**Background**

Drivers of trucks, tractors and small boats switch work lamps, fans and pumps from the dashboard, often in gloves. They need a heavy-duty toggle switch with screw terminals that sends one fused supply to either of two loads, or to neither. Fitters put it in a round panel hole or on a bracket already on the vehicle. The maker produces small vehicle electrical parts, about 200,000 of these switches a year. It cannot punch laminated insulating board.

**Goals**

- Three positions that stay where they are put: ON, OFF, ON. The two loads are never connected together.
- 30 A at 12 V DC, with at most 0.15 V lost between the screws.
- 50,000 operations at full load.
- The handle tilts 15 to 25 degrees each way, gives at least 22 mm to grip, and needs 4 to 12 N at its tip.
- Handle and body are never live.

**Constraints**

- Panel: 1 to 3 mm thick, hole 12.2 to 12.7 mm. Existing nuts and locking rings have a 15/32-32 UNS thread size, and the rings' tongues need a keyway 1.8 mm wide and 1.0 mm deep.
- Bracket: two M4 screws 43.5 mm apart, one on each side of the body.
- Wiring: ring lugs for No. 8-32 screws, up to 10 mm wide and 1 mm thick, tightened to 1.2 N m.
- Room behind the panel, lugs fitted but without their barrels and wires: 58 x 25 mm, 38 mm deep. In front, at most 40 mm from the panel's back face.
- Mass: 70 g at most.
- A knock or a hand-hold puts 100 N near the handle's end, along its throw, sideways or inwards. Nothing may break.
- -30 to 65 °C, with vibration and dust, under cover from spray.

# The design

**What the brief asks of the mechanism**

The hard cases are a 30 A direct-current arc, 100 N on a long handle, and 10 mm lugs in a body that must fit between two screws 43.5 mm apart. Heights below count from the case's open rim. The panel sits on a shoulder at 20.4 mm.

**Breaking 30 A between three screws**

1. *A sliding bridge joins the middle contact to one end contact.* A rocker pivoted on the common contact is simpler, but it opens only one gap. The bridge opens two in series, and its two contact points, 10.4 mm apart, cannot meet both end contacts, 20.8 mm apart.

2. *Cams lift the bridge.* The contact heads are 5 mm across at 10.4 mm pitch, so 5.4 mm lies open between them. Without cams, the bridge's 2 mm dimples would drop 0.6 mm into that space, until its flat underside lay on the middle head, and then catch on the next head. Four cams on the board hold the dimples 0.45 mm above the contacts in OFF. The bridge lands 3.6 mm from OFF and wipes for the last 0.95 mm of its 4.56 mm travel.

3. *The middle terminal faces the back.* With all three in front, 10 mm lugs at 10.4 mm pitch are 0.4 mm apart. A 14 mm pitch would move each end contact, and the box's end with it, 3.6 mm outwards. That leaves 0.85 mm from the box's end to the M4 screw's centre, less than the screw head's 4 mm radius. Facing alternate ways, the front screws are 20.8 mm apart and the box stays 34.6 mm long.

4. *Copper bridge and rivets, brass terminals.* The bridge is 4 x 1 mm, so it carries 30 / 4 = 7.5 A/mm². The rivet's hollow tail has 4.4 mm². A spring over each dimple presses with 2.18 N/mm x 1.65 mm = 3.6 N. Solid silver-nickel faces take the arc: 0.4 mm on the rivets' heads and 0.3 mm on the bridge, within the same outlines.

**A pivot high in the bushing**

5. *The lever is a flat blade pivoted at 24.5 mm, 3.3 mm below the bushing's top.* A pivot at the panel shoulder would be 7.4 mm down. At 19 degrees a 4.5 mm blade would then need a slot 9.9 mm long, leaving about 0.5 mm of metal under the thread at one end and none behind the keyway at the other. The high pivot needs 7.0 mm, and the slot has 7.4 mm at its top.

6. *Hardened 42CrMo4, 4.5 x 2 mm.* With 100 N sideways at the knob, the arm above the slot is 23.65 mm: 2,365 N mm / 3.0 mm³ = 790 MPa. At about 48 HRC, that is 0.56 of yield.

7. *The handle is a separate zinc casting.* The pivot pin can only enter from inside, and a 9.3 mm handle cannot follow the blade through the slot. Pressing the handle home clinches its zinc into notches in the hard tang. Its 9.3 mm also lets the panel nut pass over it.

**Three positions that hold**

8. *The detent is in the carrier, not the lever.* A spring plunger in the tail would need more than the blade's 2 mm thickness: the detent spring alone is 2.6 mm across. Instead the tail drives a nylon carrier, and two acetal plungers in it press on three notches in the case's roof. One plunger at the side would push the carrier askew; a pair balances.

9. *Flanks of 35 degrees.* Each detent spring gives 1.46 N/mm x 2.66 mm = 3.9 N seated and about 6 N on the crest. The crest is 2.28 mm from OFF, 1.3 mm before the contacts meet, so the springs can finish the closing stroke.

10. *The carrier's ends stop the throw on the case walls.* A 100 N push along the throw becomes 100 x 26.95 / (14 x cos 19°) = 204 N at the tail. It goes into the end wall, not the plungers.

**One metal body**

11. *Die-cast zinc.* A pressed steel box would need a separate bushing and detent track. The casting includes bushing, ears, pin sockets and notches. A solid zinc block of the box's size would weigh 34.6 x 21.2 x 13 mm x 6.7 g/cm³ = 64 g by itself, so the body is a shell, mostly 1.6 to 2 mm thick at the sides.

12. *Moulded phenolic board.* Laminate cannot be punched here, and moulding also forms the cams and the ribs that key the terminals.

**Making, at 200,000 a year**

- Case: hot-chamber die casting, parted at the ears' underside, with every inside feature open to the mouth. The bushing is turned and threaded, with a relief groove so that the nut can reach thin panels.
- Handle: die cast, polished, chrome plated.
- Lever: blanked soft, hardened, tumbled, zinc plated and baked.
- Nut: cold formed, tapped, zinc plated.
- Bridge and terminals: progressive dies. The bridge is cut from copper strip with two inlaid silver-nickel stripes, one under each dimple, and silver plated; the terminals are tapped.
- Rivets: cold headed from copper and silver-nickel wire, which bond in the die, and silver plated, with hollow tails for rolling over.
- Carrier and plungers: injection moulded, with pockets along the pull.
- Board: compression moulded, with plain holes.
- Springs: coiled from music wire with closed ends.
- Bought: 2.5 x 6 mm pivot pin, No. 8-32 screws, cupped lock washers.

**Assembly, case mouth up**

1. Rivet the three terminals to the board.
2. Put the pin through the lever, push the lever through the bushing from inside, and stake zinc lips behind the pin.
3. Support the tail on an anvil and press on the handle, so that the pin carries none of the force.
4. Grease the tracks. Load the carrier with the lever spring, detent springs and plungers, and place it over the tail.
5. Add the contact springs and the bridge; its lugs enter their slots before the springs are compressed.
6. Press in the board and stake four rim tabs over it.
7. Fit washers and screws, then the nut over the handle.
8. Test continuity, voltage drop, insulation and handle force.

**Check against the brief**

| Target | Verdict |
|---|---|
| Three kept positions, loads never joined | Never joined: met, as the bridge's contact points are 10.4 mm apart and the end contacts 20.8 mm. Kept once seated: met, as leaving a notch takes 2 x 3.9 N x tan 35° = 5.5 N at the carrier, and friction adds to it. Drawn home from beside a notch: not shown, as friction then takes from the 5.5 N, and a dry switch may not centre itself. Friction must be worked out, and the springs or flanks changed if it wins |
| 30 A, 0.15 V | To be tested. The bridge loses only 1.3 mV (0.045 mΩ x 30 A); contact resistance decides |
| 50,000 operations | In doubt, and to be tested. Plating alone, 5 µm of silver, is expected to wear through earlier, leaving greased copper, which oxidises under the arc. The rivets and the bridge's two contact points therefore have solid silver-nickel faces, 0.4 and 0.3 mm thick, which is 80 and 60 times the plating. Before release, they must last 50,000 operations at 30 A |
| Tilt 15 to 25 degrees | Met: 19, with about 1 degree of play |
| Grip 22 mm | Met: 25.8 mm |
| 4 to 12 N at the tip | To be tested. Estimated 6 to 10 N greased; a dry switch may exceed 12 N, so the grease must be shown to last 50,000 operations |
| Handle and body not live | Insulation met: the plastic carrier and board hold the live parts off the metal, about 1.0 mm away in air at the closest. That the arc stays off the case is to be tested |
| Panel, thread, keyway | Met: the bushing is 11.9 mm with a 15/32-32 thread, the keyway 1.8 x 1.0 mm. At 3 mm the nut ends 5.2 mm above the shoulder, and full thread reaches 6.0 mm, which leaves 0.8 mm for a locking ring |
| M4 screws at 43.5 mm | Met: 4.3 mm holes |
| 10 mm lugs | Met: the front two are 10.8 mm apart, and past a 1 mm lug the screw reaches 4.05 mm, through the 1.6 mm terminal |
| 1.2 N m on the screws | To be tested. Board stress estimated at 63 MPa against 130 MPa |
| 58 x 25 x 38 mm behind | Met: 52.7 x 22.6 x 34.0 mm with lugs |
| 40 mm in front | Met: 35.7 mm in OFF, its highest position |
| 70 g | To be weighed; estimated 60 g |
| 100 N on the handle | Blade met sideways, at 790 MPa against a yield of about 1,400. Slot edges, carrier socket and staked lips to be tested |
| -30 to 65 °C, vibration, dust | To be tested, chiefly for stiff grease, heating by 30 A at 65 °C and dust, which the open slot lets in until a boot covers it |

Open weak spots: the detent depends on its grease, and nothing seals the slot. A dust boot over the handle must be added; it isn't in the model yet. The open gap under the bridge is 1.05 mm. The bridge passes 1.1 mm from the case in air, about 1.0 mm with its play taken up. Such a distance insulates 12 V, but it isn't shown that the 30 A arc goes out in the gaps and stays off the case. This has to be tested, and the cams raised if the arc lasts in the gaps, or the bridge shortened if it reaches the case. A higher voltage is not covered.

design.py (build123d, millimetres) builds the pieces and their assembly, and ends with product, the parts list, where each made piece names the folder of its shop programs. Its other words: bodies: what moves as one, the first standing still; joins: how the copies of a body hold; joints: a tree, each at 0 in the pose drawn; holds_by: the pair that keeps a setting, or hand, or load; stops: copies that meet at the end of a range; loops: pins that close a linkage; followers: pushed along until they touch; springs: their two ends; order: each copy with the way it comes from, and how far; show: about six seconds of the product at work; stands: false if it is held, hung or bolted down; mounted: what a wall, door or bench holds; set: formed after fitting; comes_out: pulls right out; along: threaded on before the wire is fixed; part_of: the larger machine; yearly: how many are made in a year; spec: the ratings, loads, sizes and flows of such a product; turn: leaves its place by turning.

FILE: design.py
"""Heavy-duty toggle switch: single pole, ON-OFF-ON, 30 A at 12 V DC, with screw terminals."""

from math import asin, cos, radians, sin, sqrt, tan

from build123d import *


# Case. Heights count from its rim.
DRAFT, CORE_DRAFT = 1, 1.5
BOX_L, BOX_W, BOX_H, BOX_R, ROOF_R = 34.6, 21.2, 13, 1.3, 0.8
PARTING = 11.2                                    # underside of the ears
LAND_L, LAND_H, LAND_T = 32, 1.1, 0.15            # trimmed gate land along the front
EAR_PITCH, EAR_HOLE, EAR_R, EAR_T, EAR_EDGE = 43.5, 4.3, 4.6, 2.1, 0.8
EAR_FLARE, EAR_ROOT, EAR_DRAFT = 12, 16.4, 3
PAD_L, PAD_W, PAD_Y, PAD_H, PAD_R, PAD_DRAFT = 24.6, 3.6, 7.9, 0.8, 0.4, 10
TOWER_D, TOWER_W, TOWER_TOP, TOWER_R = (22.6, 17.6), 13.2, 20.4, 0.4
CAP_D, CAP_W, CAP_H = (17.4, 16.8), 12.8, 1       # the tower's top, inside a fine seam
BUSH_D, BUSH_TOP, BUSH_R = 11.9, 27.8, 1.4        # 15/32-32 UNS-2A, for a 1/2 in panel hole
THREAD_PITCH = 25.4 / 32
RELIEF_D, RELIEF_W = 10.8, 1.3                    # the thread ends in a groove, so that the nut reaches the shoulder
KEY_W, KEY_DEPTH = 1.8, 1                         # keyway for a 15/32 in locking ring, or a keyed hole of 11.0 from key to far edge
TAB_W, TAB_H, TAB_R = (6, 2.2), 1.9, 0.8          # four rim tabs
TAB_LIP = 0.8                                     # staked over the board
ROOM_L, ROOM_W, ROOM_R, INSIDE_R = 31, 17.6, 0.8, 0.4
LEDGE, CEILING = 2.2, 10.4                        # the room's floor and roof
HOLLOW_D, HOLLOW_W, HOLLOW_TOP = (20, 14.4), 8.4, 18.8      # room for the lever's tail
BORE_D, BORE_W, BORE_TOP = 8.4, 6.7, 23           # takes the staking punch; its flats lead the pin into its sockets
SLOT_L, SLOT_W, SLOT_LEAD = 7.6, 2.3, 0.2         # the lever's slot
SEAT_L, SEAT_MOUTH = 6.4, 2.7                     # sockets of the pivot pin
STAKE_GAP, DENT = 1.3, (0.8, 1.6, 0.7)            # lips staked under the pin, and their dents
NOTCH_ANGLE, NOTCH_SPAN, NOTCH_R, CREST_R = 35, 15.6, 0.3, 0.2      # detent notches across the roof

# Lever and handle. Lengths count from the pivot.
THROW = 19                                        # each way from OFF
PIVOT_Z = 24.5                                    # inside the bushing
LEVER_W, LEVER_T = 4.5, 2
PIN_D, PIN_L, PIN_CHAMFER, PIN_HOLE, EYE_D = 2.5, 6, 0.25, 2.65, 6.6      # ISO 2338 pin
TAIL_L, TAIL_D, NECK_W, NECK_L = 14, 4, 2.8, 2.6
HANDLE_AT, HANDLE_L, HANDLE_D, HANDLE_R = 5.8, 25.8, (6.3, 9.3), 0.4
TANG_L, PILOT_W, PILOT_L, TANG_LEAD = 11, 3.5, 3, 0.5      # from the handle's mouth to the tang's shoulders, and the pilot beyond them
GULLET_W, GULLET_L, GULLET_R = 2.7, 1.1, 0.3      # the shoulders clinch the handle's zinc into these notches
CORE_D, CORE_L = 3.4, 20                          # the handle's cored hole

# Contacts. In OFF the bridge rests on four cams; it comes down on the contacts 1.3 past the detent's crest.
TRAVEL = TAIL_L * sin(radians(THROW))             # each way from OFF
CONTACT_PITCH = 10.4
CONTACT_X = (-CONTACT_PITCH, 0, CONTACT_PITCH)
BOARD_L, BOARD_W, BOARD_T, BOARD_R, BOARD_PLAY = 32, 18.6, 3, 1.2, 0.15
BARRIER_L, BARRIER_H = 7, 0.8                     # ribs that part the terminals and keep them from turning
CAM_Y, CAM_W, CAM_ANGLE, CAM_R, LIFT = 3.2, 1.2, 20, 1, 0.45
RIVET_HEAD, RIVET_BODY, RIVET_D, RIVET_R = (5, 0.7), 3.8, 2.8, 0.2      # shouldered contact rivet
RIVET_RIM, RIVET_HOLLOW, RIVET_PLAY = (4.2, 0.7), (1.5, 0.3), 0.1       # its hollow tail, rolled over
BRIDGE_L, BRIDGE_W, BRIDGE_T, LUG_H, LUG_R = 19.5, 4, 1, 4.8, 0.8
WING_L, WING_SPAN, WING_R, DIMPLE_D, DIMPLE_H = 4.4, 7.8, 0.5, 2, 0.6

# Terminals
TERMINAL_W, TERMINAL_T, TERMINAL_NECK, TERMINAL_R, NECK_R, CORNER_R = 6.3, 1.6, 5.2, 1.3, 0.5, 0.8      # two full threads in the strip
LEG_Y, LEG_L, SHOULDER, SCREW_DROP = 6.1, 11, 3.1, 7.8      # outer face from the rivet; the others down from the board
LEG_CHAMFER = 0.7
FOOT_END = 3.8
SCREW_D, SCREW_L, HEAD_D, HEAD_SIDE, HEAD_H = 4.17, 6.35, 7.8, 1.3, 2.9      # No. 8-32 UNC x 1/4 in
WASHER_D, WASHER_HOLE, WASHER_H, WASHER_RIM, WASHER_SEAT = 8.1, 4.3, 1.3, 0.5, 5.6
HEAD_R, SCREW_POINT, DRIVE_SLOT, DRIVE_CROSS, DRIVE_DEPTH = 0.6, 0.5, (1.3, 1.3), (1.2, 4.6), 2.3
NUT_AF, NUT_T, NUT_GAP, NUT_CHAMFER, NUT_SINK = 14.3, 2.2, 1.3, (15, 30), 12.5      # 9/16 in panel nut, 15/32-32; chamfers below and above

# Carrier, detent and springs
PLAY, SIDE_PLAY, HEAD_ROOM, FLOOR, EDGE = 0.15, 0.2, 0.25, 0.8, 0.3
CARRIER_Z, CARRIER_TOP, CARRIER_R = LEDGE + 0.05, CEILING - HEAD_ROOM, 1
CARRIER_L = ROOM_L - 2 * TRAVEL - 2 * (CARRIER_Z - LEDGE) * tan(radians(CORE_DRAFT))
CARRIER_W, CHANNEL_W, LUG_SLOT = ROOM_W - 2 * SIDE_PLAY, 8.6, 1.8
BOSS_L, BOSS_W, BOSS_TOP, SOCKET_PLAY, POCKET_DRAFT = 7.4, 5.4, 12.4, 0.25, 0.5
GUIDE_R = (0.15, 0.05)                            # corners and floor of the carrier's guides, small enough to clear the square edges that run in them
CORING_L, CORING_W, CORING_X, CORING_Y = 6, 4.2, 6.8, 5.3
PLUNGER_Y, PLUNGER_W, PLUNGER_T, PLUNGER_L, NOSE_R, NOSE_H = 6.15, 5.4, 2, 5.4, 0.5, 1.2
SPRING_PLAY, SPRING_GRIP = 0.3, 0.08              # a seat clears the working coils and grips the end coil, so that nothing drops out at assembly
GRIP_L, GRIP_LEAD = 0.5, 0.5                      # the land that grips, at a seat's floor, and its lead-in
DETENT_SPRING = dict(wire=0.35, outer=2.6, active_coils=9, free_length=9)
CONTACT_SPRING = dict(wire=0.45, outer=3.8, active_coils=5, free_length=6.5)
LEVER_SPRING = dict(wire=0.3, outer=3.2, active_coils=3, free_length=5)

# Places that follow from the sizes
BOARD_Z = LEDGE - BOARD_T
RIM_Z = WASHER_D / 2 + SCREW_DROP - BOARD_Z
CONTACT_Z = LEDGE + RIVET_HEAD[1]
CAM_TOP = CONTACT_Z + DIMPLE_H + LIFT
CHANNEL_TOP = CAM_TOP + BRIDGE_T + HEAD_ROOM
NOTCH_TOP = CEILING + TRAVEL / 2 * tan(radians(NOTCH_ANGLE))
NOSE_Z = NOTCH_TOP - NOSE_R / cos(radians(NOTCH_ANGLE))
TAIL_Z = PIVOT_Z - TAIL_L * cos(radians(THROW))
DETENT_SPRING_Z, CONTACT_SPRING_Z, LEVER_SPRING_Z = CARRIER_Z + FLOOR, CONTACT_Z + DIMPLE_H + BRIDGE_T, CHANNEL_TOP + FLOOR
DETENT_SPRING_L = NOSE_Z - NOSE_H - FLOOR - DETENT_SPRING_Z
CONTACT_SPRING_L = CARRIER_TOP - FLOOR - CONTACT_SPRING_Z
LEVER_SPRING_L = TAIL_Z - sqrt((TAIL_D / 2) ** 2 + (LEVER_T / 2) ** 2 - (LEVER_SPRING["outer"] / 2 - LEVER_SPRING["wire"]) ** 2) - LEVER_SPRING_Z
BOTTOM = (Align.CENTER, Align.CENTER, Align.MIN)


def above(z):
    return Plane.XY.offset(z)


def below(z):
    return Plane((0, 0, z), x_dir=(1, 0, 0), z_dir=(0, 0, -1))


def top_edges(builder):
    return builder.faces().sort_by(Axis.Z)[-1].outer_wire().edges()


def edges_at(builder, z):
    return builder.edges().filter_by(Plane.XY).filter_by_position(Axis.Z, z - 0.01, z + 0.01)


def flatted_cone(diameters, width, z0, z1, slope):
    """A cone with two drafted flats: the tower, and the hollow in it."""
    with BuildPart() as cone:
        with Locations((0, 0, z0)):
            Cone(diameters[0] / 2, diameters[1] / 2, z1 - z0, align=BOTTOM)
        with BuildSketch(above(z0)):
            Rectangle(2 * diameters[0], width)
        extrude(amount=z1 - z0, taper=slope, mode=Mode.INTERSECT)
    return cone.part


def case_room():
    """All that the die's core forms inside the case."""
    with BuildPart() as room:
        # Rebate for the board, and the carrier's room above its ledge
        with BuildSketch():
            RectangleRounded(BOARD_L + 2 * BOARD_PLAY, BOARD_W + 2 * BOARD_PLAY, ROOM_R)
        extrude(amount=LEDGE, taper=CORE_DRAFT)
        with BuildSketch(above(LEDGE)):
            RectangleRounded(ROOM_L, ROOM_W, ROOM_R)
        extrude(amount=CEILING - LEDGE, taper=CORE_DRAFT)
        fillet(top_edges(room), INSIDE_R)
        # Three detent notches
        with BuildSketch(Plane.XZ) as track:
            Polygon((-1.5 * TRAVEL, CEILING - FLOOR), (1.5 * TRAVEL, CEILING - FLOOR),
                    *[(k * TRAVEL / 2, CEILING if k % 2 else NOTCH_TOP) for k in range(3, -4, -1)], align=None)
            fillet(track.vertices().group_by(Axis.Y)[-1], NOTCH_R)
            fillet([v for v in track.vertices() if abs(v.Y - CEILING) < 0.01 and abs(v.X) < TRAVEL], CREST_R)
        extrude(amount=NOTCH_SPAN / 2, both=True)
        # Hollow of the tower, bore of the bushing and the lever's slot
        add(flatted_cone(HOLLOW_D, HOLLOW_W, CEILING, HOLLOW_TOP, CORE_DRAFT))
        fillet(top_edges(room), INSIDE_R)
        with BuildSketch(above(HOLLOW_TOP)):
            Circle(BORE_D / 2)
            Rectangle(BORE_D, BORE_W, mode=Mode.INTERSECT)
        extrude(amount=BORE_TOP - HOLLOW_TOP, taper=CORE_DRAFT)
        with BuildSketch(above(BORE_TOP)):
            RectangleRounded(SLOT_L, SLOT_W, INSIDE_R)
        extrude(amount=BUSH_TOP - BORE_TOP, taper=DRAFT)
        chamfer(room.faces().filter_by(Plane.XY).sort_by(Axis.Z)[-2].inner_wires()[0].edges(), SLOT_LEAD)
        # U-shaped sockets for the pivot pin
        with BuildSketch(Plane.XZ):
            with Locations((0, PIVOT_Z)):
                Circle(PIN_D / 2)
            Polygon((-SEAT_MOUTH / 2, BORE_TOP), (SEAT_MOUTH / 2, BORE_TOP), (PIN_D / 2, PIVOT_Z), (-PIN_D / 2, PIVOT_Z), align=None)
        extrude(amount=SEAT_L / 2, both=True)
    return room.part


def rim_tab(staked):
    """A tab on the rim, which runs along x. The board lies toward +y; cast straight, staked over it."""
    thick = (BOX_W - BOARD_W) / 2 - BOARD_PLAY - PARTING * tan(radians(DRAFT))
    height = TAB_H if staked else TAB_H + TAB_LIP
    with BuildPart() as tab:
        with BuildSketch(Plane.YZ) as side:
            if staked:
                lip = thick + BOARD_PLAY + TAB_LIP
                Polygon((0, 0), (0, -height), (lip, -height), (lip, BOARD_Z), (thick, BOARD_Z), (thick, 0), align=None)
                fillet(side.vertices().group_by(Axis.Y)[0].sort_by(Axis.X)[0], TAB_R)
            else:
                lean = height * tan(radians(CORE_DRAFT))
                Polygon((0, 0), (lean, -height), (thick - lean, -height), (thick, 0), align=None)
        extrude(amount=TAB_W[0] / 2, both=True)
        with BuildSketch(Plane.XZ) as front:
            Polygon((-TAB_W[0] / 2, 0), (-TAB_W[1] / 2, -height), (TAB_W[1] / 2, -height), (TAB_W[0] / 2, 0), align=None)
            fillet(front.vertices().group_by(Axis.Y)[0], TAB_R)
        extrude(amount=-TAB_W[0], mode=Mode.INTERSECT)
    return tab.part


def make_case(staked=True, stock=0):
    """Zinc die casting. Unstaked, it is as it comes to assembly; stock lies on the bushing for turning."""
    with BuildPart() as ear:
        with BuildSketch(above(PARTING)):
            with BuildLine():
                tip = CenterArc((EAR_PITCH / 2, 0), EAR_R, EAR_FLARE - 90, 180 - 2 * EAR_FLARE)
                wide = (tip @ 1).Y + ((tip @ 1).X - EAR_ROOT) * tan(radians(EAR_FLARE))
                Polyline(tip @ 1, (EAR_ROOT, wide), (EAR_ROOT, -wide), tip @ 0)
            make_face()
        extrude(amount=EAR_T, dir=(0, 0, 1))
        draft(ear.faces().sort_by(Axis.Z)[1:-1], above(PARTING), EAR_DRAFT)
        fillet(top_edges(ear).sort_by(Axis.X)[1:], EAR_EDGE)
        with Locations((EAR_PITCH / 2, 0, PARTING)):
            Cone(EAR_HOLE / 2, EAR_HOLE / 2 + EAR_T * tan(radians(EAR_DRAFT)), EAR_T, align=BOTTOM, mode=Mode.SUBTRACT)
    with BuildPart() as bushing:
        foot = BUSH_D / 2 + 1.5 * stock
        with BuildSketch(Plane.XZ) as side:
            Polygon((0, TOWER_TOP - CAP_H), (foot, TOWER_TOP - CAP_H), (BUSH_D / 2 + stock, BUSH_TOP), (0, BUSH_TOP), align=None)
            fillet(side.vertices().group_by(Axis.Y)[-1].sort_by(Axis.X)[-1], BUSH_R)
        revolve(axis=Axis.Z)
        with BuildSketch(above(TOWER_TOP)):
            with Locations((-BUSH_D / 2, 0)):
                Rectangle(2 * KEY_DEPTH, KEY_W)
        extrude(amount=BUSH_TOP - TOWER_TOP, taper=-DRAFT, mode=Mode.SUBTRACT)
        if not stock:
            with BuildSketch(above(TOWER_TOP)):
                Circle(BUSH_D)
                Circle(RELIEF_D / 2, mode=Mode.SUBTRACT)
            extrude(amount=RELIEF_W, mode=Mode.SUBTRACT)
    with BuildPart() as pad:
        with BuildSketch(above(BOX_H)):
            with Locations((0, PAD_Y)):
                RectangleRounded(PAD_L, PAD_W, ROOF_R)
        extrude(amount=PAD_H, taper=PAD_DRAFT)
        fillet(top_edges(pad), PAD_R)
    with BuildPart() as case:
        # Box, drafted both ways from the parting
        with BuildSketch(above(PARTING)):
            RectangleRounded(BOX_L, BOX_W, BOX_R)
        extrude(amount=BOX_H - PARTING, taper=2 * DRAFT)
        fillet(top_edges(case), ROOF_R)
        with BuildSketch(below(PARTING)):
            RectangleRounded(BOX_L, BOX_W, BOX_R)
        extrude(amount=PARTING, taper=DRAFT)
        with BuildSketch(below(PARTING)):
            with Locations((0, BOX_W / 2)):
                Rectangle(LAND_L, 2 * LAND_T)
        extrude(amount=LAND_H, taper=DRAFT)
        # Tower, bushing, pad and ears
        add(flatted_cone(TOWER_D, TOWER_W, BOX_H, TOWER_TOP - CAP_H, DRAFT))
        fillet(case.faces().filter_by(Plane.XY).sort_by(Axis.Z)[-2].inner_wires()[0].edges(), INSIDE_R)
        add(flatted_cone(CAP_D, CAP_W, TOWER_TOP - CAP_H, TOWER_TOP, DRAFT))
        fillet(top_edges(case), TOWER_R)
        add(bushing.part)
        add(pad.part)
        with PolarLocations(0, 2):
            add(ear.part)
        add(case_room(), mode=Mode.SUBTRACT)
        # A tab in the middle of each wall
        rim_x, rim_y = (size / 2 - PARTING * tan(radians(DRAFT)) for size in (BOX_L, BOX_W))
        with Locations(*[Rot(0, 0, 90 * k) * Pos(0, -rim) for k, rim in enumerate((rim_y, rim_x) * 2)]):
            add(rim_tab(staked))
        if staked:
            # Lips staked under both ends of the pin
            with BuildSketch(Plane.XZ) as lips:
                with Locations((0, BORE_TOP)):
                    Rectangle(SEAT_MOUTH, PIVOT_Z - BORE_TOP, align=(Align.CENTER, Align.MIN))
                    Rectangle(STAKE_GAP, PIVOT_Z - BORE_TOP, align=(Align.CENTER, Align.MIN), mode=Mode.SUBTRACT)
                with Locations((0, PIVOT_Z)):
                    Circle(PIN_D / 2, mode=Mode.SUBTRACT)
            for side in (-1, 1):
                extrude(lips.sketch.moved(Pos(0, side * SEAT_L / 2)), (PIN_L - SLOT_W) / 2, dir=(0, -side, 0))
            with Locations((0, 0, BORE_TOP)), GridLocations(SEAT_MOUTH + 2 * DENT[0], (SEAT_L + SLOT_W) / 2, 2, 2):
                Box(*DENT, align=BOTTOM, mode=Mode.SUBTRACT)
    return case.part


def lever_outline():
    """The blade about its pivot: the tang with its pilot, the eye, the tapered tail and the round end that drives the carrier."""
    shoulder = HANDLE_AT + TANG_L
    with BuildSketch() as blade:
        Polygon((0, -TAIL_L), (NECK_W / 2, -TAIL_L), (NECK_W / 2, NECK_L - TAIL_L), (LEVER_W / 2, 0), (LEVER_W / 2, shoulder), (GULLET_W / 2, shoulder),
                (GULLET_W / 2, shoulder + GULLET_L), (PILOT_W / 2, shoulder + GULLET_L), (PILOT_W / 2, shoulder + PILOT_L), (0, shoulder + PILOT_L), align=None)
        fillet([v for v in blade.vertices() if abs(v.X - GULLET_W / 2) < 0.01], GULLET_R)
        mirror(about=Plane.YZ)
        fillet(blade.vertices().group_by(Axis.Y)[-1], TANG_LEAD)
        Circle(EYE_D / 2)
        with Locations((0, -TAIL_L)):
            Circle(TAIL_D / 2)
        fillet([v for v in blade.vertices() if LEVER_T < abs(v.Y) < EYE_D or TANG_LEAD < v.Y + TAIL_L < TAIL_D / 2], CORNER_R)
    return blade.sketch


def make_lever():
    with BuildPart() as lever:
        with BuildSketch(Plane.XZ):
            add(lever_outline())
            Circle(PIN_HOLE / 2, mode=Mode.SUBTRACT)
        extrude(amount=LEVER_T / 2, both=True)
    return lever.part


def make_handle(clinched=True):
    """Zinc die casting. As it is pressed home, the hard tang sizes the drafted grooves, and its shoulders drive two ledges into the gullets."""
    ledge = TANG_L if clinched else TANG_L - GULLET_L * (PILOT_W - GULLET_W) / (LEVER_W - PILOT_W)
    small, large = HANDLE_D[0] / 2, HANDLE_D[1] / 2
    lean = asin((large - small) / (HANDLE_L - large))
    with BuildPart() as handle:
        with BuildSketch(Plane.XZ) as side:
            with BuildLine():
                flank = Polyline((0, HANDLE_L), (0, 0), (small, 0), (large * cos(lean), HANDLE_L - large * (1 + sin(lean))))
                RadiusArc(flank @ 1, flank @ 0, -large)
            make_face()
            fillet(side.vertices().group_by(Axis.Y)[0].sort_by(Axis.X)[-1], HANDLE_R)
        revolve(axis=Axis.Z)
        # Cored hole, with stepped grooves for the tang and its pilot
        with BuildSketch():
            Circle(CORE_D / 2)
        extrude(amount=CORE_L, taper=CORE_DRAFT, mode=Mode.SUBTRACT)
        for width, depth in ((LEVER_W, ledge), (PILOT_W, TANG_L + PILOT_L + TANG_LEAD)):
            with BuildSketch():
                Rectangle(width, LEVER_T)
            extrude(amount=depth, taper=0 if clinched else DRAFT / 2, mode=Mode.SUBTRACT)
        if clinched:
            with BuildSketch(Plane.XZ):
                with Locations((0, TANG_L + GULLET_L / 2)), GridLocations(GULLET_W + GULLET_L, 0, 2, 1):
                    RectangleRounded(GULLET_L, GULLET_L, GULLET_R)
            extrude(amount=LEVER_T / 2, both=True)
    return handle.part


def make_pivot_pin():
    with BuildPart() as pin:
        Cylinder(PIN_D / 2, PIN_L, align=BOTTOM)
        chamfer(pin.edges().filter_by(GeomType.CIRCLE), PIN_CHAMFER)
    return pin.part


def make_mounting_nut():
    """Chamfered and countersunk on both sides."""
    corner = NUT_AF / 2 / cos(radians(30))
    rise, drop = ((corner - NUT_AF / 2) * tan(radians(angle)) for angle in NUT_CHAMFER)
    sink = (NUT_SINK - BUSH_D) / 2 * tan(radians(NUT_CHAMFER[1]))
    with BuildPart() as nut:
        with BuildSketch(Plane.XZ):
            Polygon((BUSH_D / 2, sink), (NUT_SINK / 2, 0), (NUT_AF / 2, 0), (corner, rise), (corner, NUT_T - drop),
                    (NUT_AF / 2, NUT_T), (NUT_SINK / 2, NUT_T), (BUSH_D / 2, NUT_T - sink), align=None)
        revolve(axis=Axis.Z)
        with BuildSketch():
            RegularPolygon(NUT_AF / 2, 6, major_radius=False)
        extrude(amount=NUT_T, mode=Mode.INTERSECT)
    return nut.part


def make_terminal_board():
    """The contacts' heads stand proud of it, and the cams between them lift the bridge, so that the circuit breaks in air."""
    peak = CAM_TOP - LEDGE + CAM_R * (1 / cos(radians(CAM_ANGLE)) - 1)
    run = peak / tan(radians(CAM_ANGLE))
    with BuildPart() as cam:
        with BuildSketch(Plane.XZ) as side:
            Polygon((-run, 0), (run, 0), (0, peak), align=None)
            fillet(side.vertices().sort_by(Axis.Y)[-1], CAM_R)
        extrude(amount=CAM_W / 2, both=True)
    with BuildPart() as board:
        with BuildSketch():
            RectangleRounded(BOARD_L, BOARD_W, BOARD_R)
        extrude(amount=BOARD_T, taper=CORE_DRAFT)
        with BuildSketch(below(0)):
            with GridLocations(CONTACT_PITCH, 0, 2, 1):
                RectangleRounded(CONTACT_PITCH - TERMINAL_W - 2 * BOARD_PLAY, BARRIER_L, CORNER_R)
        extrude(amount=BARRIER_H, taper=CORE_DRAFT)
        with Locations((0, 0, BOARD_T)):
            with GridLocations(CONTACT_PITCH, 2 * CAM_Y, 2, 2):
                add(cam.part)
            with GridLocations(CONTACT_PITCH, 0, 3, 1):
                Hole(RIVET_BODY / 2 + RIVET_PLAY)
    return board.part

def make_terminal():
    """The rivet hole is on the z axis, the foot's top at z = 0, the leg toward -y."""
    with BuildPart() as notch:      # narrows the strip through the bend
        Box(TERMINAL_W - TERMINAL_NECK, 2 * SHOULDER, 2 * SHOULDER)
        fillet(notch.edges(), NECK_R)
    with BuildPart() as terminal:
        with BuildSketch(Plane.YZ) as side:
            inner = TERMINAL_T - LEG_Y
            Polygon((FOOT_END, 0), (-LEG_Y, 0), (-LEG_Y, -LEG_L), (inner, -LEG_L), (inner, -TERMINAL_T), (FOOT_END, -TERMINAL_T), align=None)
            fillet(side.vertices().sort_by_distance((inner, -TERMINAL_T))[0], TERMINAL_R)
            fillet(side.vertices().sort_by_distance((-LEG_Y, 0))[0], TERMINAL_R + TERMINAL_T)
        extrude(amount=TERMINAL_W / 2, both=True)
        chamfer(terminal.edges().filter_by(Axis.Y).group_by(Axis.Z)[0], LEG_CHAMFER)
        with Locations((0, -LEG_Y, 0)), GridLocations(TERMINAL_W, 0, 2, 1):
            add(notch.part, mode=Mode.SUBTRACT)
        Hole((RIVET_D + RIVET_PLAY) / 2)
        with Locations(Plane.XZ.offset(LEG_Y)), Locations((0, -SCREW_DROP)):
            Hole(SCREW_D / 2, TERMINAL_T)
    return terminal.part


def make_contact_rivet(staked=True):
    """The head's underside is at z = 0. The rolled rim clamps the terminal to the shoulder, metal on metal; before staking it is a tube of the same volume."""
    grip = BOARD_T + TERMINAL_T
    tail = RIVET_RIM[1] * (RIVET_RIM[0] ** 2 - RIVET_HOLLOW[0] ** 2) / (RIVET_D ** 2 - RIVET_HOLLOW[0] ** 2)
    with BuildPart() as rivet:
        Cylinder(RIVET_HEAD[0] / 2, RIVET_HEAD[1], align=BOTTOM)
        fillet(top_edges(rivet), RIVET_R)
        with Locations(below(0)):
            Cylinder(RIVET_BODY / 2, BOARD_T, align=BOTTOM)
            Cylinder(RIVET_D / 2, grip if staked else grip + tail, align=BOTTOM)
        if staked:
            with Locations(below(-grip)):
                Cylinder(RIVET_RIM[0] / 2, RIVET_RIM[1], align=BOTTOM)
            fillet(rivet.edges().group_by(Axis.Z)[0], 2 * RIVET_R)
        with Locations(below(RIVET_HOLLOW[1] - grip)):
            Cylinder(RIVET_HOLLOW[0] / 2, RIVET_HOLLOW[1] + tail, align=BOTTOM, mode=Mode.SUBTRACT)
    return rivet.part


def make_contact_bridge():
    """It stands on its two dimples at z = 0, with a spring over each. Its wings ride on the board's cams, and its bent lugs float in the carrier."""
    with BuildPart() as bridge:
        with BuildSketch(Plane.XZ) as side:
            outer, inner = (BRIDGE_L / 2, DIMPLE_H), (BRIDGE_L / 2 - BRIDGE_T, DIMPLE_H + BRIDGE_T)
            Polygon((0, outer[1]), outer, (outer[0], DIMPLE_H + LUG_H), (inner[0], DIMPLE_H + LUG_H), inner, (0, inner[1]), align=None)
            fillet(side.vertices().sort_by_distance(inner)[0], LUG_R)
            fillet(side.vertices().sort_by_distance(outer)[0], LUG_R + BRIDGE_T)
            mirror(about=Plane.YZ)
        extrude(amount=BRIDGE_W / 2, both=True)
        fillet(bridge.edges().filter_by(Axis.X).group_by(Axis.Z)[-1], CORNER_R)
        with BuildSketch(above(DIMPLE_H)):
            with GridLocations(CONTACT_PITCH, 0, 2, 1):
                Rectangle(WING_L, WING_SPAN)
        extrude(amount=BRIDGE_T)
        fillet(bridge.edges().filter_by(Axis.Z).group_by(Axis.Z)[0], WING_R)
        for z, mode in ((0, Mode.ADD), (BRIDGE_T, Mode.SUBTRACT)):
            with Locations((0, 0, z)), GridLocations(CONTACT_PITCH, 0, 2, 1):
                Cone(DIMPLE_D / 2, DIMPLE_D / 2 + DIMPLE_H, DIMPLE_H, align=BOTTOM, mode=mode)
    return bridge.part


def pocket(length, width, top, floor, radii=(INSIDE_R, EDGE)):
    """A drafted pocket that opens upward."""
    with BuildPart() as hollow:
        with BuildSketch(below(top)):
            RectangleRounded(length, width, radii[0])
        extrude(amount=top - floor, taper=POCKET_DRAFT)
        fillet(edges_at(hollow, floor), radii[1])
    return hollow.part


def spring_seat(sizes, top, floor):
    grip, mouth, clear = (sizes["outer"] - SPRING_GRIP) / 2, (sizes["outer"] + SPRING_PLAY) / 2, floor + GRIP_L + GRIP_LEAD
    with BuildPart() as seat:
        with BuildSketch(Plane.XZ):
            Polygon((0, floor), (grip, floor), (grip, floor + GRIP_L), (mouth - (top - clear) * tan(radians(POCKET_DRAFT)), clear), (mouth, top), (0, top), align=None)
        revolve(axis=Axis.Z)
    return seat.part


def carrier_channel():
    """It runs along the carrier's underside, over the contacts, the cams and the bridge."""
    with BuildPart() as channel:
        with BuildSketch(above(CARRIER_Z)):
            Rectangle(ROOM_L, CHANNEL_W)
        extrude(amount=CHANNEL_TOP - CARRIER_Z, taper=2 * CORE_DRAFT)
        fillet(top_edges(channel), EDGE)
    return channel.part


def make_carrier():
    """Heights count from the case's rim. Symmetric, so that it goes in either way round. Its ends stop the throw on the case's walls."""
    with BuildPart() as carrier:
        with BuildSketch(above(CARRIER_Z)):
            RectangleRounded(CARRIER_L, CARRIER_W, CARRIER_R)
        extrude(amount=CARRIER_TOP - CARRIER_Z, taper=CORE_DRAFT)
        chamfer(top_edges(carrier), EDGE)
        with BuildSketch(above(CARRIER_TOP)):
            RectangleRounded(BOSS_L, BOSS_W, CARRIER_R)
        extrude(amount=BOSS_TOP - CARRIER_TOP, taper=CORE_DRAFT)
        # From above: the lever's socket over its spring, and the plungers' guides
        add(pocket(TAIL_D + SOCKET_PLAY, LEVER_T + SOCKET_PLAY, BOSS_TOP, PIVOT_Z - TAIL_L - TAIL_D / 2 - EDGE, GUIDE_R), mode=Mode.SUBTRACT)
        chamfer(carrier.faces().sort_by(Axis.Z)[-1].inner_wires()[0].edges(), INSIDE_R)
        add(spring_seat(LEVER_SPRING, BOSS_TOP, LEVER_SPRING_Z), mode=Mode.SUBTRACT)
        with GridLocations(0, 2 * PLUNGER_Y, 1, 2):
            add(pocket(PLUNGER_W + SOCKET_PLAY, PLUNGER_T + 2 * PLAY, CARRIER_TOP, DETENT_SPRING_Z, GUIDE_R), mode=Mode.SUBTRACT)
            add(spring_seat(DETENT_SPRING, CARRIER_TOP, DETENT_SPRING_Z), mode=Mode.SUBTRACT)
        # From below: the channel, four corings, the contact springs' pockets, and slots that hold the bridge's lugs while its springs are still free
        add(carrier_channel(), mode=Mode.SUBTRACT)
        with Locations(below(0)), GridLocations(2 * CORING_X, 2 * CORING_Y, 2, 2):
            add(pocket(CORING_L, CORING_W, -CARRIER_Z, FLOOR - CARRIER_TOP), mode=Mode.SUBTRACT)
        with BuildSketch(above(CHANNEL_TOP)):
            with GridLocations(CONTACT_PITCH, 0, 2, 1):
                Circle((CONTACT_SPRING["outer"] + SPRING_PLAY) / 2)
        extrude(amount=CARRIER_TOP - FLOOR - CHANNEL_TOP, taper=POCKET_DRAFT, mode=Mode.SUBTRACT)
        with Locations(below(0)), GridLocations(BRIDGE_L + 2 * PLAY - LUG_SLOT, 0, 2, 1):
            add(pocket(LUG_SLOT, BRIDGE_W + 2 * PLAY, -CHANNEL_TOP, FLOOR - CARRIER_TOP, GUIDE_R), mode=Mode.SUBTRACT)
    return carrier.part


def make_detent_plunger():
    """A chisel nose, centred on the origin and pointing to +y, on a fork that straddles the spring."""
    apex, foot, seat = NOSE_R * sqrt(2), -NOSE_H - PLUNGER_L, -NOSE_H - FLOOR
    grip, mouth = (DETENT_SPRING["outer"] - SPRING_GRIP) / 2, (DETENT_SPRING["outer"] + SPRING_PLAY) / 2
    with BuildPart() as plunger:
        with BuildSketch() as side:
            Polygon((0, apex), (0, seat), (grip, seat), (grip, seat - GRIP_L), (mouth, seat - GRIP_L - GRIP_LEAD), (mouth, foot),
                    (PLUNGER_W / 2 - PLUNGER_L * tan(radians(POCKET_DRAFT)), foot), (PLUNGER_W / 2, -NOSE_H), (apex + NOSE_H, -NOSE_H), align=None)
            fillet([v for v in side.vertices() if v.Y < foot + 0.01 or v.X > PLUNGER_W / 2 - 0.01], EDGE)
            mirror(about=Plane.YZ)
            fillet(side.vertices().sort_by(Axis.Y)[-1], NOSE_R)
        extrude(amount=PLUNGER_T / 2, both=True)
    return plunger.part


def coil(sizes, length):
    with BuildPart() as spring:
        with BuildSketch():
            Circle(sizes["outer"] / 2)
            Circle(sizes["outer"] / 2 - sizes["wire"], mode=Mode.SUBTRACT)
        extrude(amount=length)
    return spring.part


def make_contact_spring():
    return coil(CONTACT_SPRING, CONTACT_SPRING_L)


def make_detent_spring():
    return coil(DETENT_SPRING, DETENT_SPRING_L)


def make_lever_spring():
    """Its end coil cups the lever's tail and keeps the handle from rattling."""
    return coil(LEVER_SPRING, LEVER_SPRING_L)


def make_lock_washer():
    with BuildPart() as washer:
        with BuildSketch(Plane.XZ) as side:
            Polygon((WASHER_HOLE / 2, 0), (WASHER_D / 2, 0), (WASHER_D / 2, WASHER_RIM), (WASHER_SEAT / 2, WASHER_H), (WASHER_HOLE / 2, WASHER_H), align=None)
            fillet(side.vertices().group_by(Axis.X)[-1].sort_by(Axis.Y)[-1], WASHER_RIM)
        revolve(axis=Axis.Z)
    return washer.part


def make_terminal_screw():
    """Pan head with a cross and a slot."""
    with BuildPart() as screw:
        with BuildSketch(Plane.XZ) as side:
            with BuildLine():
                shank = Polyline((0, HEAD_H), (0, -SCREW_L), (SCREW_D / 2 - SCREW_POINT, -SCREW_L), (SCREW_D / 2, SCREW_POINT - SCREW_L),
                                 (SCREW_D / 2, 0), (HEAD_D / 2, 0), (HEAD_D / 2, HEAD_SIDE))
                TangentArc(shank @ 0, shank @ 1, tangent=(1, 0))
            make_face()
            fillet(side.vertices().group_by(Axis.X)[-1], HEAD_R)
        revolve(axis=Axis.Z)
        with Locations((0, 0, HEAD_H)):
            Box(HEAD_D, DRIVE_SLOT[0], 2 * DRIVE_SLOT[1], mode=Mode.SUBTRACT)
        for plane in (Plane.XZ, Plane.YZ):
            with BuildSketch(plane):
                Polygon((-DRIVE_CROSS[1] / 2, HEAD_H), (-SCREW_POINT, HEAD_H - DRIVE_DEPTH), (SCREW_POINT, HEAD_H - DRIVE_DEPTH), (DRIVE_CROSS[1] / 2, HEAD_H), align=None)
            extrude(amount=DRIVE_CROSS[0] / 2, both=True, mode=Mode.SUBTRACT)
    return screw.part


RIM = Pos(0, 0, RIM_Z)
LEVER = RIM * Pos(0, 0, PIVOT_Z) * Rot(0, -THROW, 0)
SLIDE = RIM * Pos(TRAVEL, 0, 0)
TERMINALS = [RIM * Pos(x, 0, BOARD_Z) * Rot(0, 0, turn) for x, turn in zip(CONTACT_X, (0, 180, 0))]
DIMPLES, PLUNGERS = (-CONTACT_PITCH / 2, CONTACT_PITCH / 2), (-PLUNGER_Y, PLUNGER_Y)
SCREW_TURNS = (55, 0, 115)      # where the slots stand

if __name__ == "__main__":
    terminal, rivet, spring = make_terminal(), make_contact_rivet(), make_contact_spring()
    plunger, detent_spring, washer, screw = make_detent_plunger(), make_detent_spring(), make_lock_washer(), make_terminal_screw()
    assembly = Compound(children=[
        RIM * make_case(),  # Case-1
        RIM * Location((0, 0, TOWER_TOP + NUT_GAP)) * make_mounting_nut(),  # Mounting nut-1
        RIM * Location((0, PIN_L / 2, PIVOT_Z), (90, 0, 0)) * make_pivot_pin(),  # Pivot pin-1
        LEVER * make_lever(),  # Lever-1
        LEVER * Location((0, 0, HANDLE_AT)) * make_handle(),  # Handle-1
        SLIDE * make_carrier(),  # Carrier-1
        SLIDE * Location((0, 0, LEVER_SPRING_Z)) * make_lever_spring(),  # Lever spring-1
        *[SLIDE * Location((0, y, DETENT_SPRING_Z)) * detent_spring for y in PLUNGERS],  # Detent spring
        *[SLIDE * Location((0, y, NOSE_Z), (90, 0, 0)) * plunger for y in PLUNGERS],  # Detent plunger
        SLIDE * Location((0, 0, CONTACT_Z)) * make_contact_bridge(),  # Contact bridge-1
        *[SLIDE * Location((x, 0, CONTACT_SPRING_Z)) * spring for x in DIMPLES],  # Contact spring
        RIM * Location((0, 0, BOARD_Z)) * make_terminal_board(),  # Terminal board-1
        *[place * terminal for place in TERMINALS],  # Terminal
        *[place * Location((0, 0, BOARD_T)) * rivet for place in TERMINALS],  # Contact rivet
        *[place * Location((0, -LEG_Y, -SCREW_DROP), (90, 0, 0)) * washer for place in TERMINALS],  # Lock washer
        *[place * Location((0, -LEG_Y - WASHER_H, -SCREW_DROP), (90, 0, turn)) * screw for place, turn in zip(TERMINALS, SCREW_TURNS)],  # Terminal screw
    ])

BUSH_THREAD = {"d": BUSH_D, "pitch": THREAD_PITCH}
SCREW_THREAD = {"d": SCREW_D, "pitch": THREAD_PITCH}
RIVETS, TERMINAL_COPIES, WASHERS, SCREWS = ([f"{name}-{n}" for n in (1, 2, 3)] for name in ("Contact rivet", "Terminal", "Lock washer", "Terminal screw"))
PIVOT = [0, 0, RIM_Z + PIVOT_Z]
UP, DOWN, ALONG_LEVER = [0, 0, 1], [0, 0, -1], [-sin(radians(THROW)), 0, cos(radians(THROW))]
KNOB = [at + way * (HANDLE_AT + HANDLE_L - HANDLE_D[1] / 2) for at, way in zip(PIVOT, ALONG_LEVER)]
NUT_TURNS = [360 * (z - NUT_GAP) / THREAD_PITCH for z in (0, BUSH_TOP - TOWER_TOP)]      # from the shoulder until it comes off
PLUNGER_DROP = NOSE_Z - NOSE_H - PLUNGER_L - DETENT_SPRING_Z      # until its legs meet the carrier
DETENTS = list(enumerate(zip(("front", "back"), PLUNGERS), 1))

# The pivot, the detent track and the contacts are greased at assembly; the grease is no piece
product = {
    "name": "Heavy-duty toggle switch",
    "yearly": 200000,
    "pieces": {
        "Case": {"folder": "case", "material": "zinc", "finish": "#8a9db4 passivated zinc", "set": True,
                 "threads": [{"male": True, **BUSH_THREAD, "from": [0, 0, BUSH_TOP], "to": [0, 0, TOWER_TOP + RELIEF_W]}]},
        "Mounting nut": {"folder": "mounting_nut", "material": "cold-heading steel C10C", "finish": "zinc steel",
                         "threads": [{"male": False, **BUSH_THREAD, "from": [0, 0, 0], "to": [0, 0, NUT_T]}]},
        "Lever": {"folder": "lever", "material": "alloy steel 42CrMo4", "finish": "zinc steel"},
        "Handle": {"folder": "handle", "material": "zinc", "finish": "chrome", "set": True},
        "Carrier": {"folder": "carrier", "material": "PA6-GF30 V0", "finish": "black plastic"},
        "Contact bridge": {"folder": "contact_bridge", "material": "copper with 0.3 mm AgNi10 faces", "finish": "silver"},      # two inlaid stripes, 4 wide, centred on the dimples
        "Contact spring": {"folder": "contact_spring", "material": "spring steel", "finish": "steel"},
        "Detent spring": {"folder": "detent_spring", "material": "spring steel", "finish": "steel"},
        "Lever spring": {"folder": "lever_spring", "material": "spring steel", "finish": "steel"},
        "Detent plunger": {"folder": "detent_plunger", "material": "acetal (POM)", "finish": "white plastic"},
        "Terminal board": {"folder": "terminal_board", "material": "bakelite", "finish": "#4a2414 plastic"},      # the glass-filled grade, 130 MPa in bending; 1.8 N m on a screw gives 95
        "Terminal": {"folder": "terminal", "material": "brass C260", "finish": "brass",
                     "threads": [{"male": False, **SCREW_THREAD, "from": [0, -LEG_Y, -SCREW_DROP], "to": [0, TERMINAL_T - LEG_Y, -SCREW_DROP]}]},
        "Contact rivet": {"folder": "contact_rivet", "material": "copper with 0.4 mm AgNi10 face", "finish": "silver", "set": True},      # the face is the top of the head, over its full width
        "Pivot pin": {"bought": f"ISO2338 {PIN_D}x{PIN_L}"},
        "Lock washer": {"bought": "cupped spring lock washer No. 8, zinc plated", "material": "spring steel", "finish": "zinc steel", "grams": 0.2},
        "Terminal screw": {"bought": "pan head screw No. 8-32 x 1/4 in, cross and slot, zinc plated", "material": "steel", "finish": "zinc steel", "grams": 1.2,
                           "threads": [{"male": True, **SCREW_THREAD, "from": [0, 0, 0], "to": [0, 0, -SCREW_L]}]},
    },
    "bodies": {"case": ["Case-1"], "lever": ["Lever-1", "Handle-1"],
               "carrier": ["Carrier-1", "Lever spring-1", "Detent spring-1", "Detent spring-2", "Contact spring-1", "Contact spring-2"],
               "front plunger": ["Detent plunger-1"], "back plunger": ["Detent plunger-2"], "bridge": ["Contact bridge-1"], "nut": ["Mounting nut-1"]},
    "joins": [["Handle-1", "Lever-1", "stake"], ["Case-1", "Pivot pin-1", "stake"], ["Case-1", "Terminal board-1", "stake"],
              *[[rivet, terminal, "stake"] for rivet, terminal in zip(RIVETS, TERMINAL_COPIES)]],
    "joints": [
        {"name": "toggle", "type": "hinge", "on": "case", "moves": "lever", "at": PIVOT, "axis": [0, 1, 0], "range": [0, 2 * THROW],
         "holds_by": ["Detent plunger-1", "Case-1"]},
        {"name": "slide", "type": "slide", "on": "case", "moves": "carrier", "at": [TRAVEL, 0, RIM_Z + CARRIER_Z], "axis": [-1, 0, 0], "range": [0, 2 * TRAVEL]},
        *[{"name": f"{side} detent", "type": "slide", "on": "carrier", "moves": f"{side} plunger", "at": [TRAVEL, y, RIM_Z + NOSE_Z], "axis": UP, "range": [-PLUNGER_DROP, 0]}
          for n, (side, y) in DETENTS],
        {"name": "float", "type": "slide", "on": "carrier", "moves": "bridge", "at": [TRAVEL, 0, RIM_Z + CONTACT_Z], "axis": UP, "range": [0, LIFT + HEAD_ROOM]},
        {"name": "panel clamp", "type": "screw", "on": "case", "moves": "nut", "at": [0, 0, RIM_Z + TOWER_TOP], "axis": UP, "pitch": THREAD_PITCH,
         "range": NUT_TURNS, "comes_out": True},
    ],
    "loops": [{"between": ["carrier", "lever"], "type": "slot", "at": [TRAVEL, 0, RIM_Z + TAIL_Z], "axis": [0, 1, 0], "along": UP}],
    "stops": [{"joint": "toggle", "at": at, "between": ["Carrier-1", "Case-1"]} for at in (0, 2 * THROW)],
    "followers": [*[{"joint": f"{side} detent", "between": [f"Detent plunger-{n}", "Case-1"], "toward": 1} for n, (side, y) in DETENTS],
                  {"joint": "float", "between": ["Contact bridge-1", "Terminal board-1", *RIVETS], "toward": -1}],
    "springs": [
        {"copy": "Lever spring-1", "from": ["carrier", [TRAVEL, 0, RIM_Z + LEVER_SPRING_Z]], "to": ["lever", [TRAVEL, 0, RIM_Z + LEVER_SPRING_Z + LEVER_SPRING_L]]},
        *[{"copy": f"Detent spring-{n}", "from": ["carrier", [TRAVEL, y, RIM_Z + DETENT_SPRING_Z]], "to": [f"{side} plunger", [TRAVEL, y, RIM_Z + DETENT_SPRING_Z + DETENT_SPRING_L]]}
          for n, (side, y) in DETENTS],
        *[{"copy": f"Contact spring-{n}", "from": ["bridge", [TRAVEL + x, 0, RIM_Z + CONTACT_SPRING_Z]], "to": ["carrier", [TRAVEL + x, 0, RIM_Z + CONTACT_SPRING_Z + CONTACT_SPRING_L]]}
          for n, x in enumerate(DIMPLES, 1)],
    ],
    "order": [
        {"put": ["Case-1"]},      # mouth up in a nest until the board is staked
        {"group": "lever", "steps": [{"put": ["Lever-1"]}, {"put": ["Pivot pin-1"], "from": [0, -1, 0], "travel": 10}]},
        {"put": ["@lever"], "from": DOWN, "travel": 45, "turn": {"at": PIVOT, "axis": [0, 1, 0], "angle": THROW}},
        {"put": ["Handle-1"], "from": ALONG_LEVER, "travel": 18},      # pressed against an anvil under the tail, so that the pin carries nothing
        {"group": "carrier", "steps": [{"put": ["Carrier-1"]}, {"put": ["Lever spring-1", "Detent spring-1", "Detent spring-2"], "from": UP, "travel": 12},
                                       {"put": ["Detent plunger-1", "Detent plunger-2"], "from": UP, "travel": 10}]},
        {"put": ["@carrier"], "from": DOWN, "travel": 20},
        {"put": ["Contact spring-1", "Contact spring-2"], "from": DOWN, "travel": 15},
        {"put": ["Contact bridge-1"], "from": DOWN, "travel": 10},
        {"group": "board", "steps": [{"put": ["Terminal board-1"]}, {"put": TERMINAL_COPIES, "from": DOWN, "travel": 10}, {"put": RIVETS, "from": UP, "travel": 10}]},
        {"put": ["@board"], "from": DOWN, "travel": 10},
        *[{"put": copies[::2], "from": [0, -1, 0], "travel": 10} for copies in (WASHERS, SCREWS)],
        *[{"put": copies[1:2], "from": [0, 1, 0], "travel": 10} for copies in (WASHERS, SCREWS)],
        {"put": ["Mounting nut-1"], "path": [[0, 0, 6.4], [-1.6, 0, 0], [30 * v for v in ALONG_LEVER]]},
    ],
    "show": [{"move": {"toggle": angle}, "seconds": seconds} for angle in (THROW, 2 * THROW, THROW, 0) for seconds in (0.9, 0.6)],
    "stands": False,
    "mounted": ["Case-1"],
    "part_of": "vehicle dashboard",
    "spec": {"volts": 12, "watts": 360,      # the load that it switches, behind the vehicle's fuse; it draws nothing itself
             "use": "vehicle", "celsius": [-30, 65],
             "work": [{"drive": "toggle", "by": "finger", "out": "slide", "travel": 2 * TRAVEL}],
             "loads": [{"joint": "toggle", "newtons": 100}, {"on": "Handle-1", "newtons": 100, "way": DOWN, "at": KNOB},
                       {"on": "Handle-1", "newtons": 100, "way": [0, 1, 0], "at": KNOB}]},
}
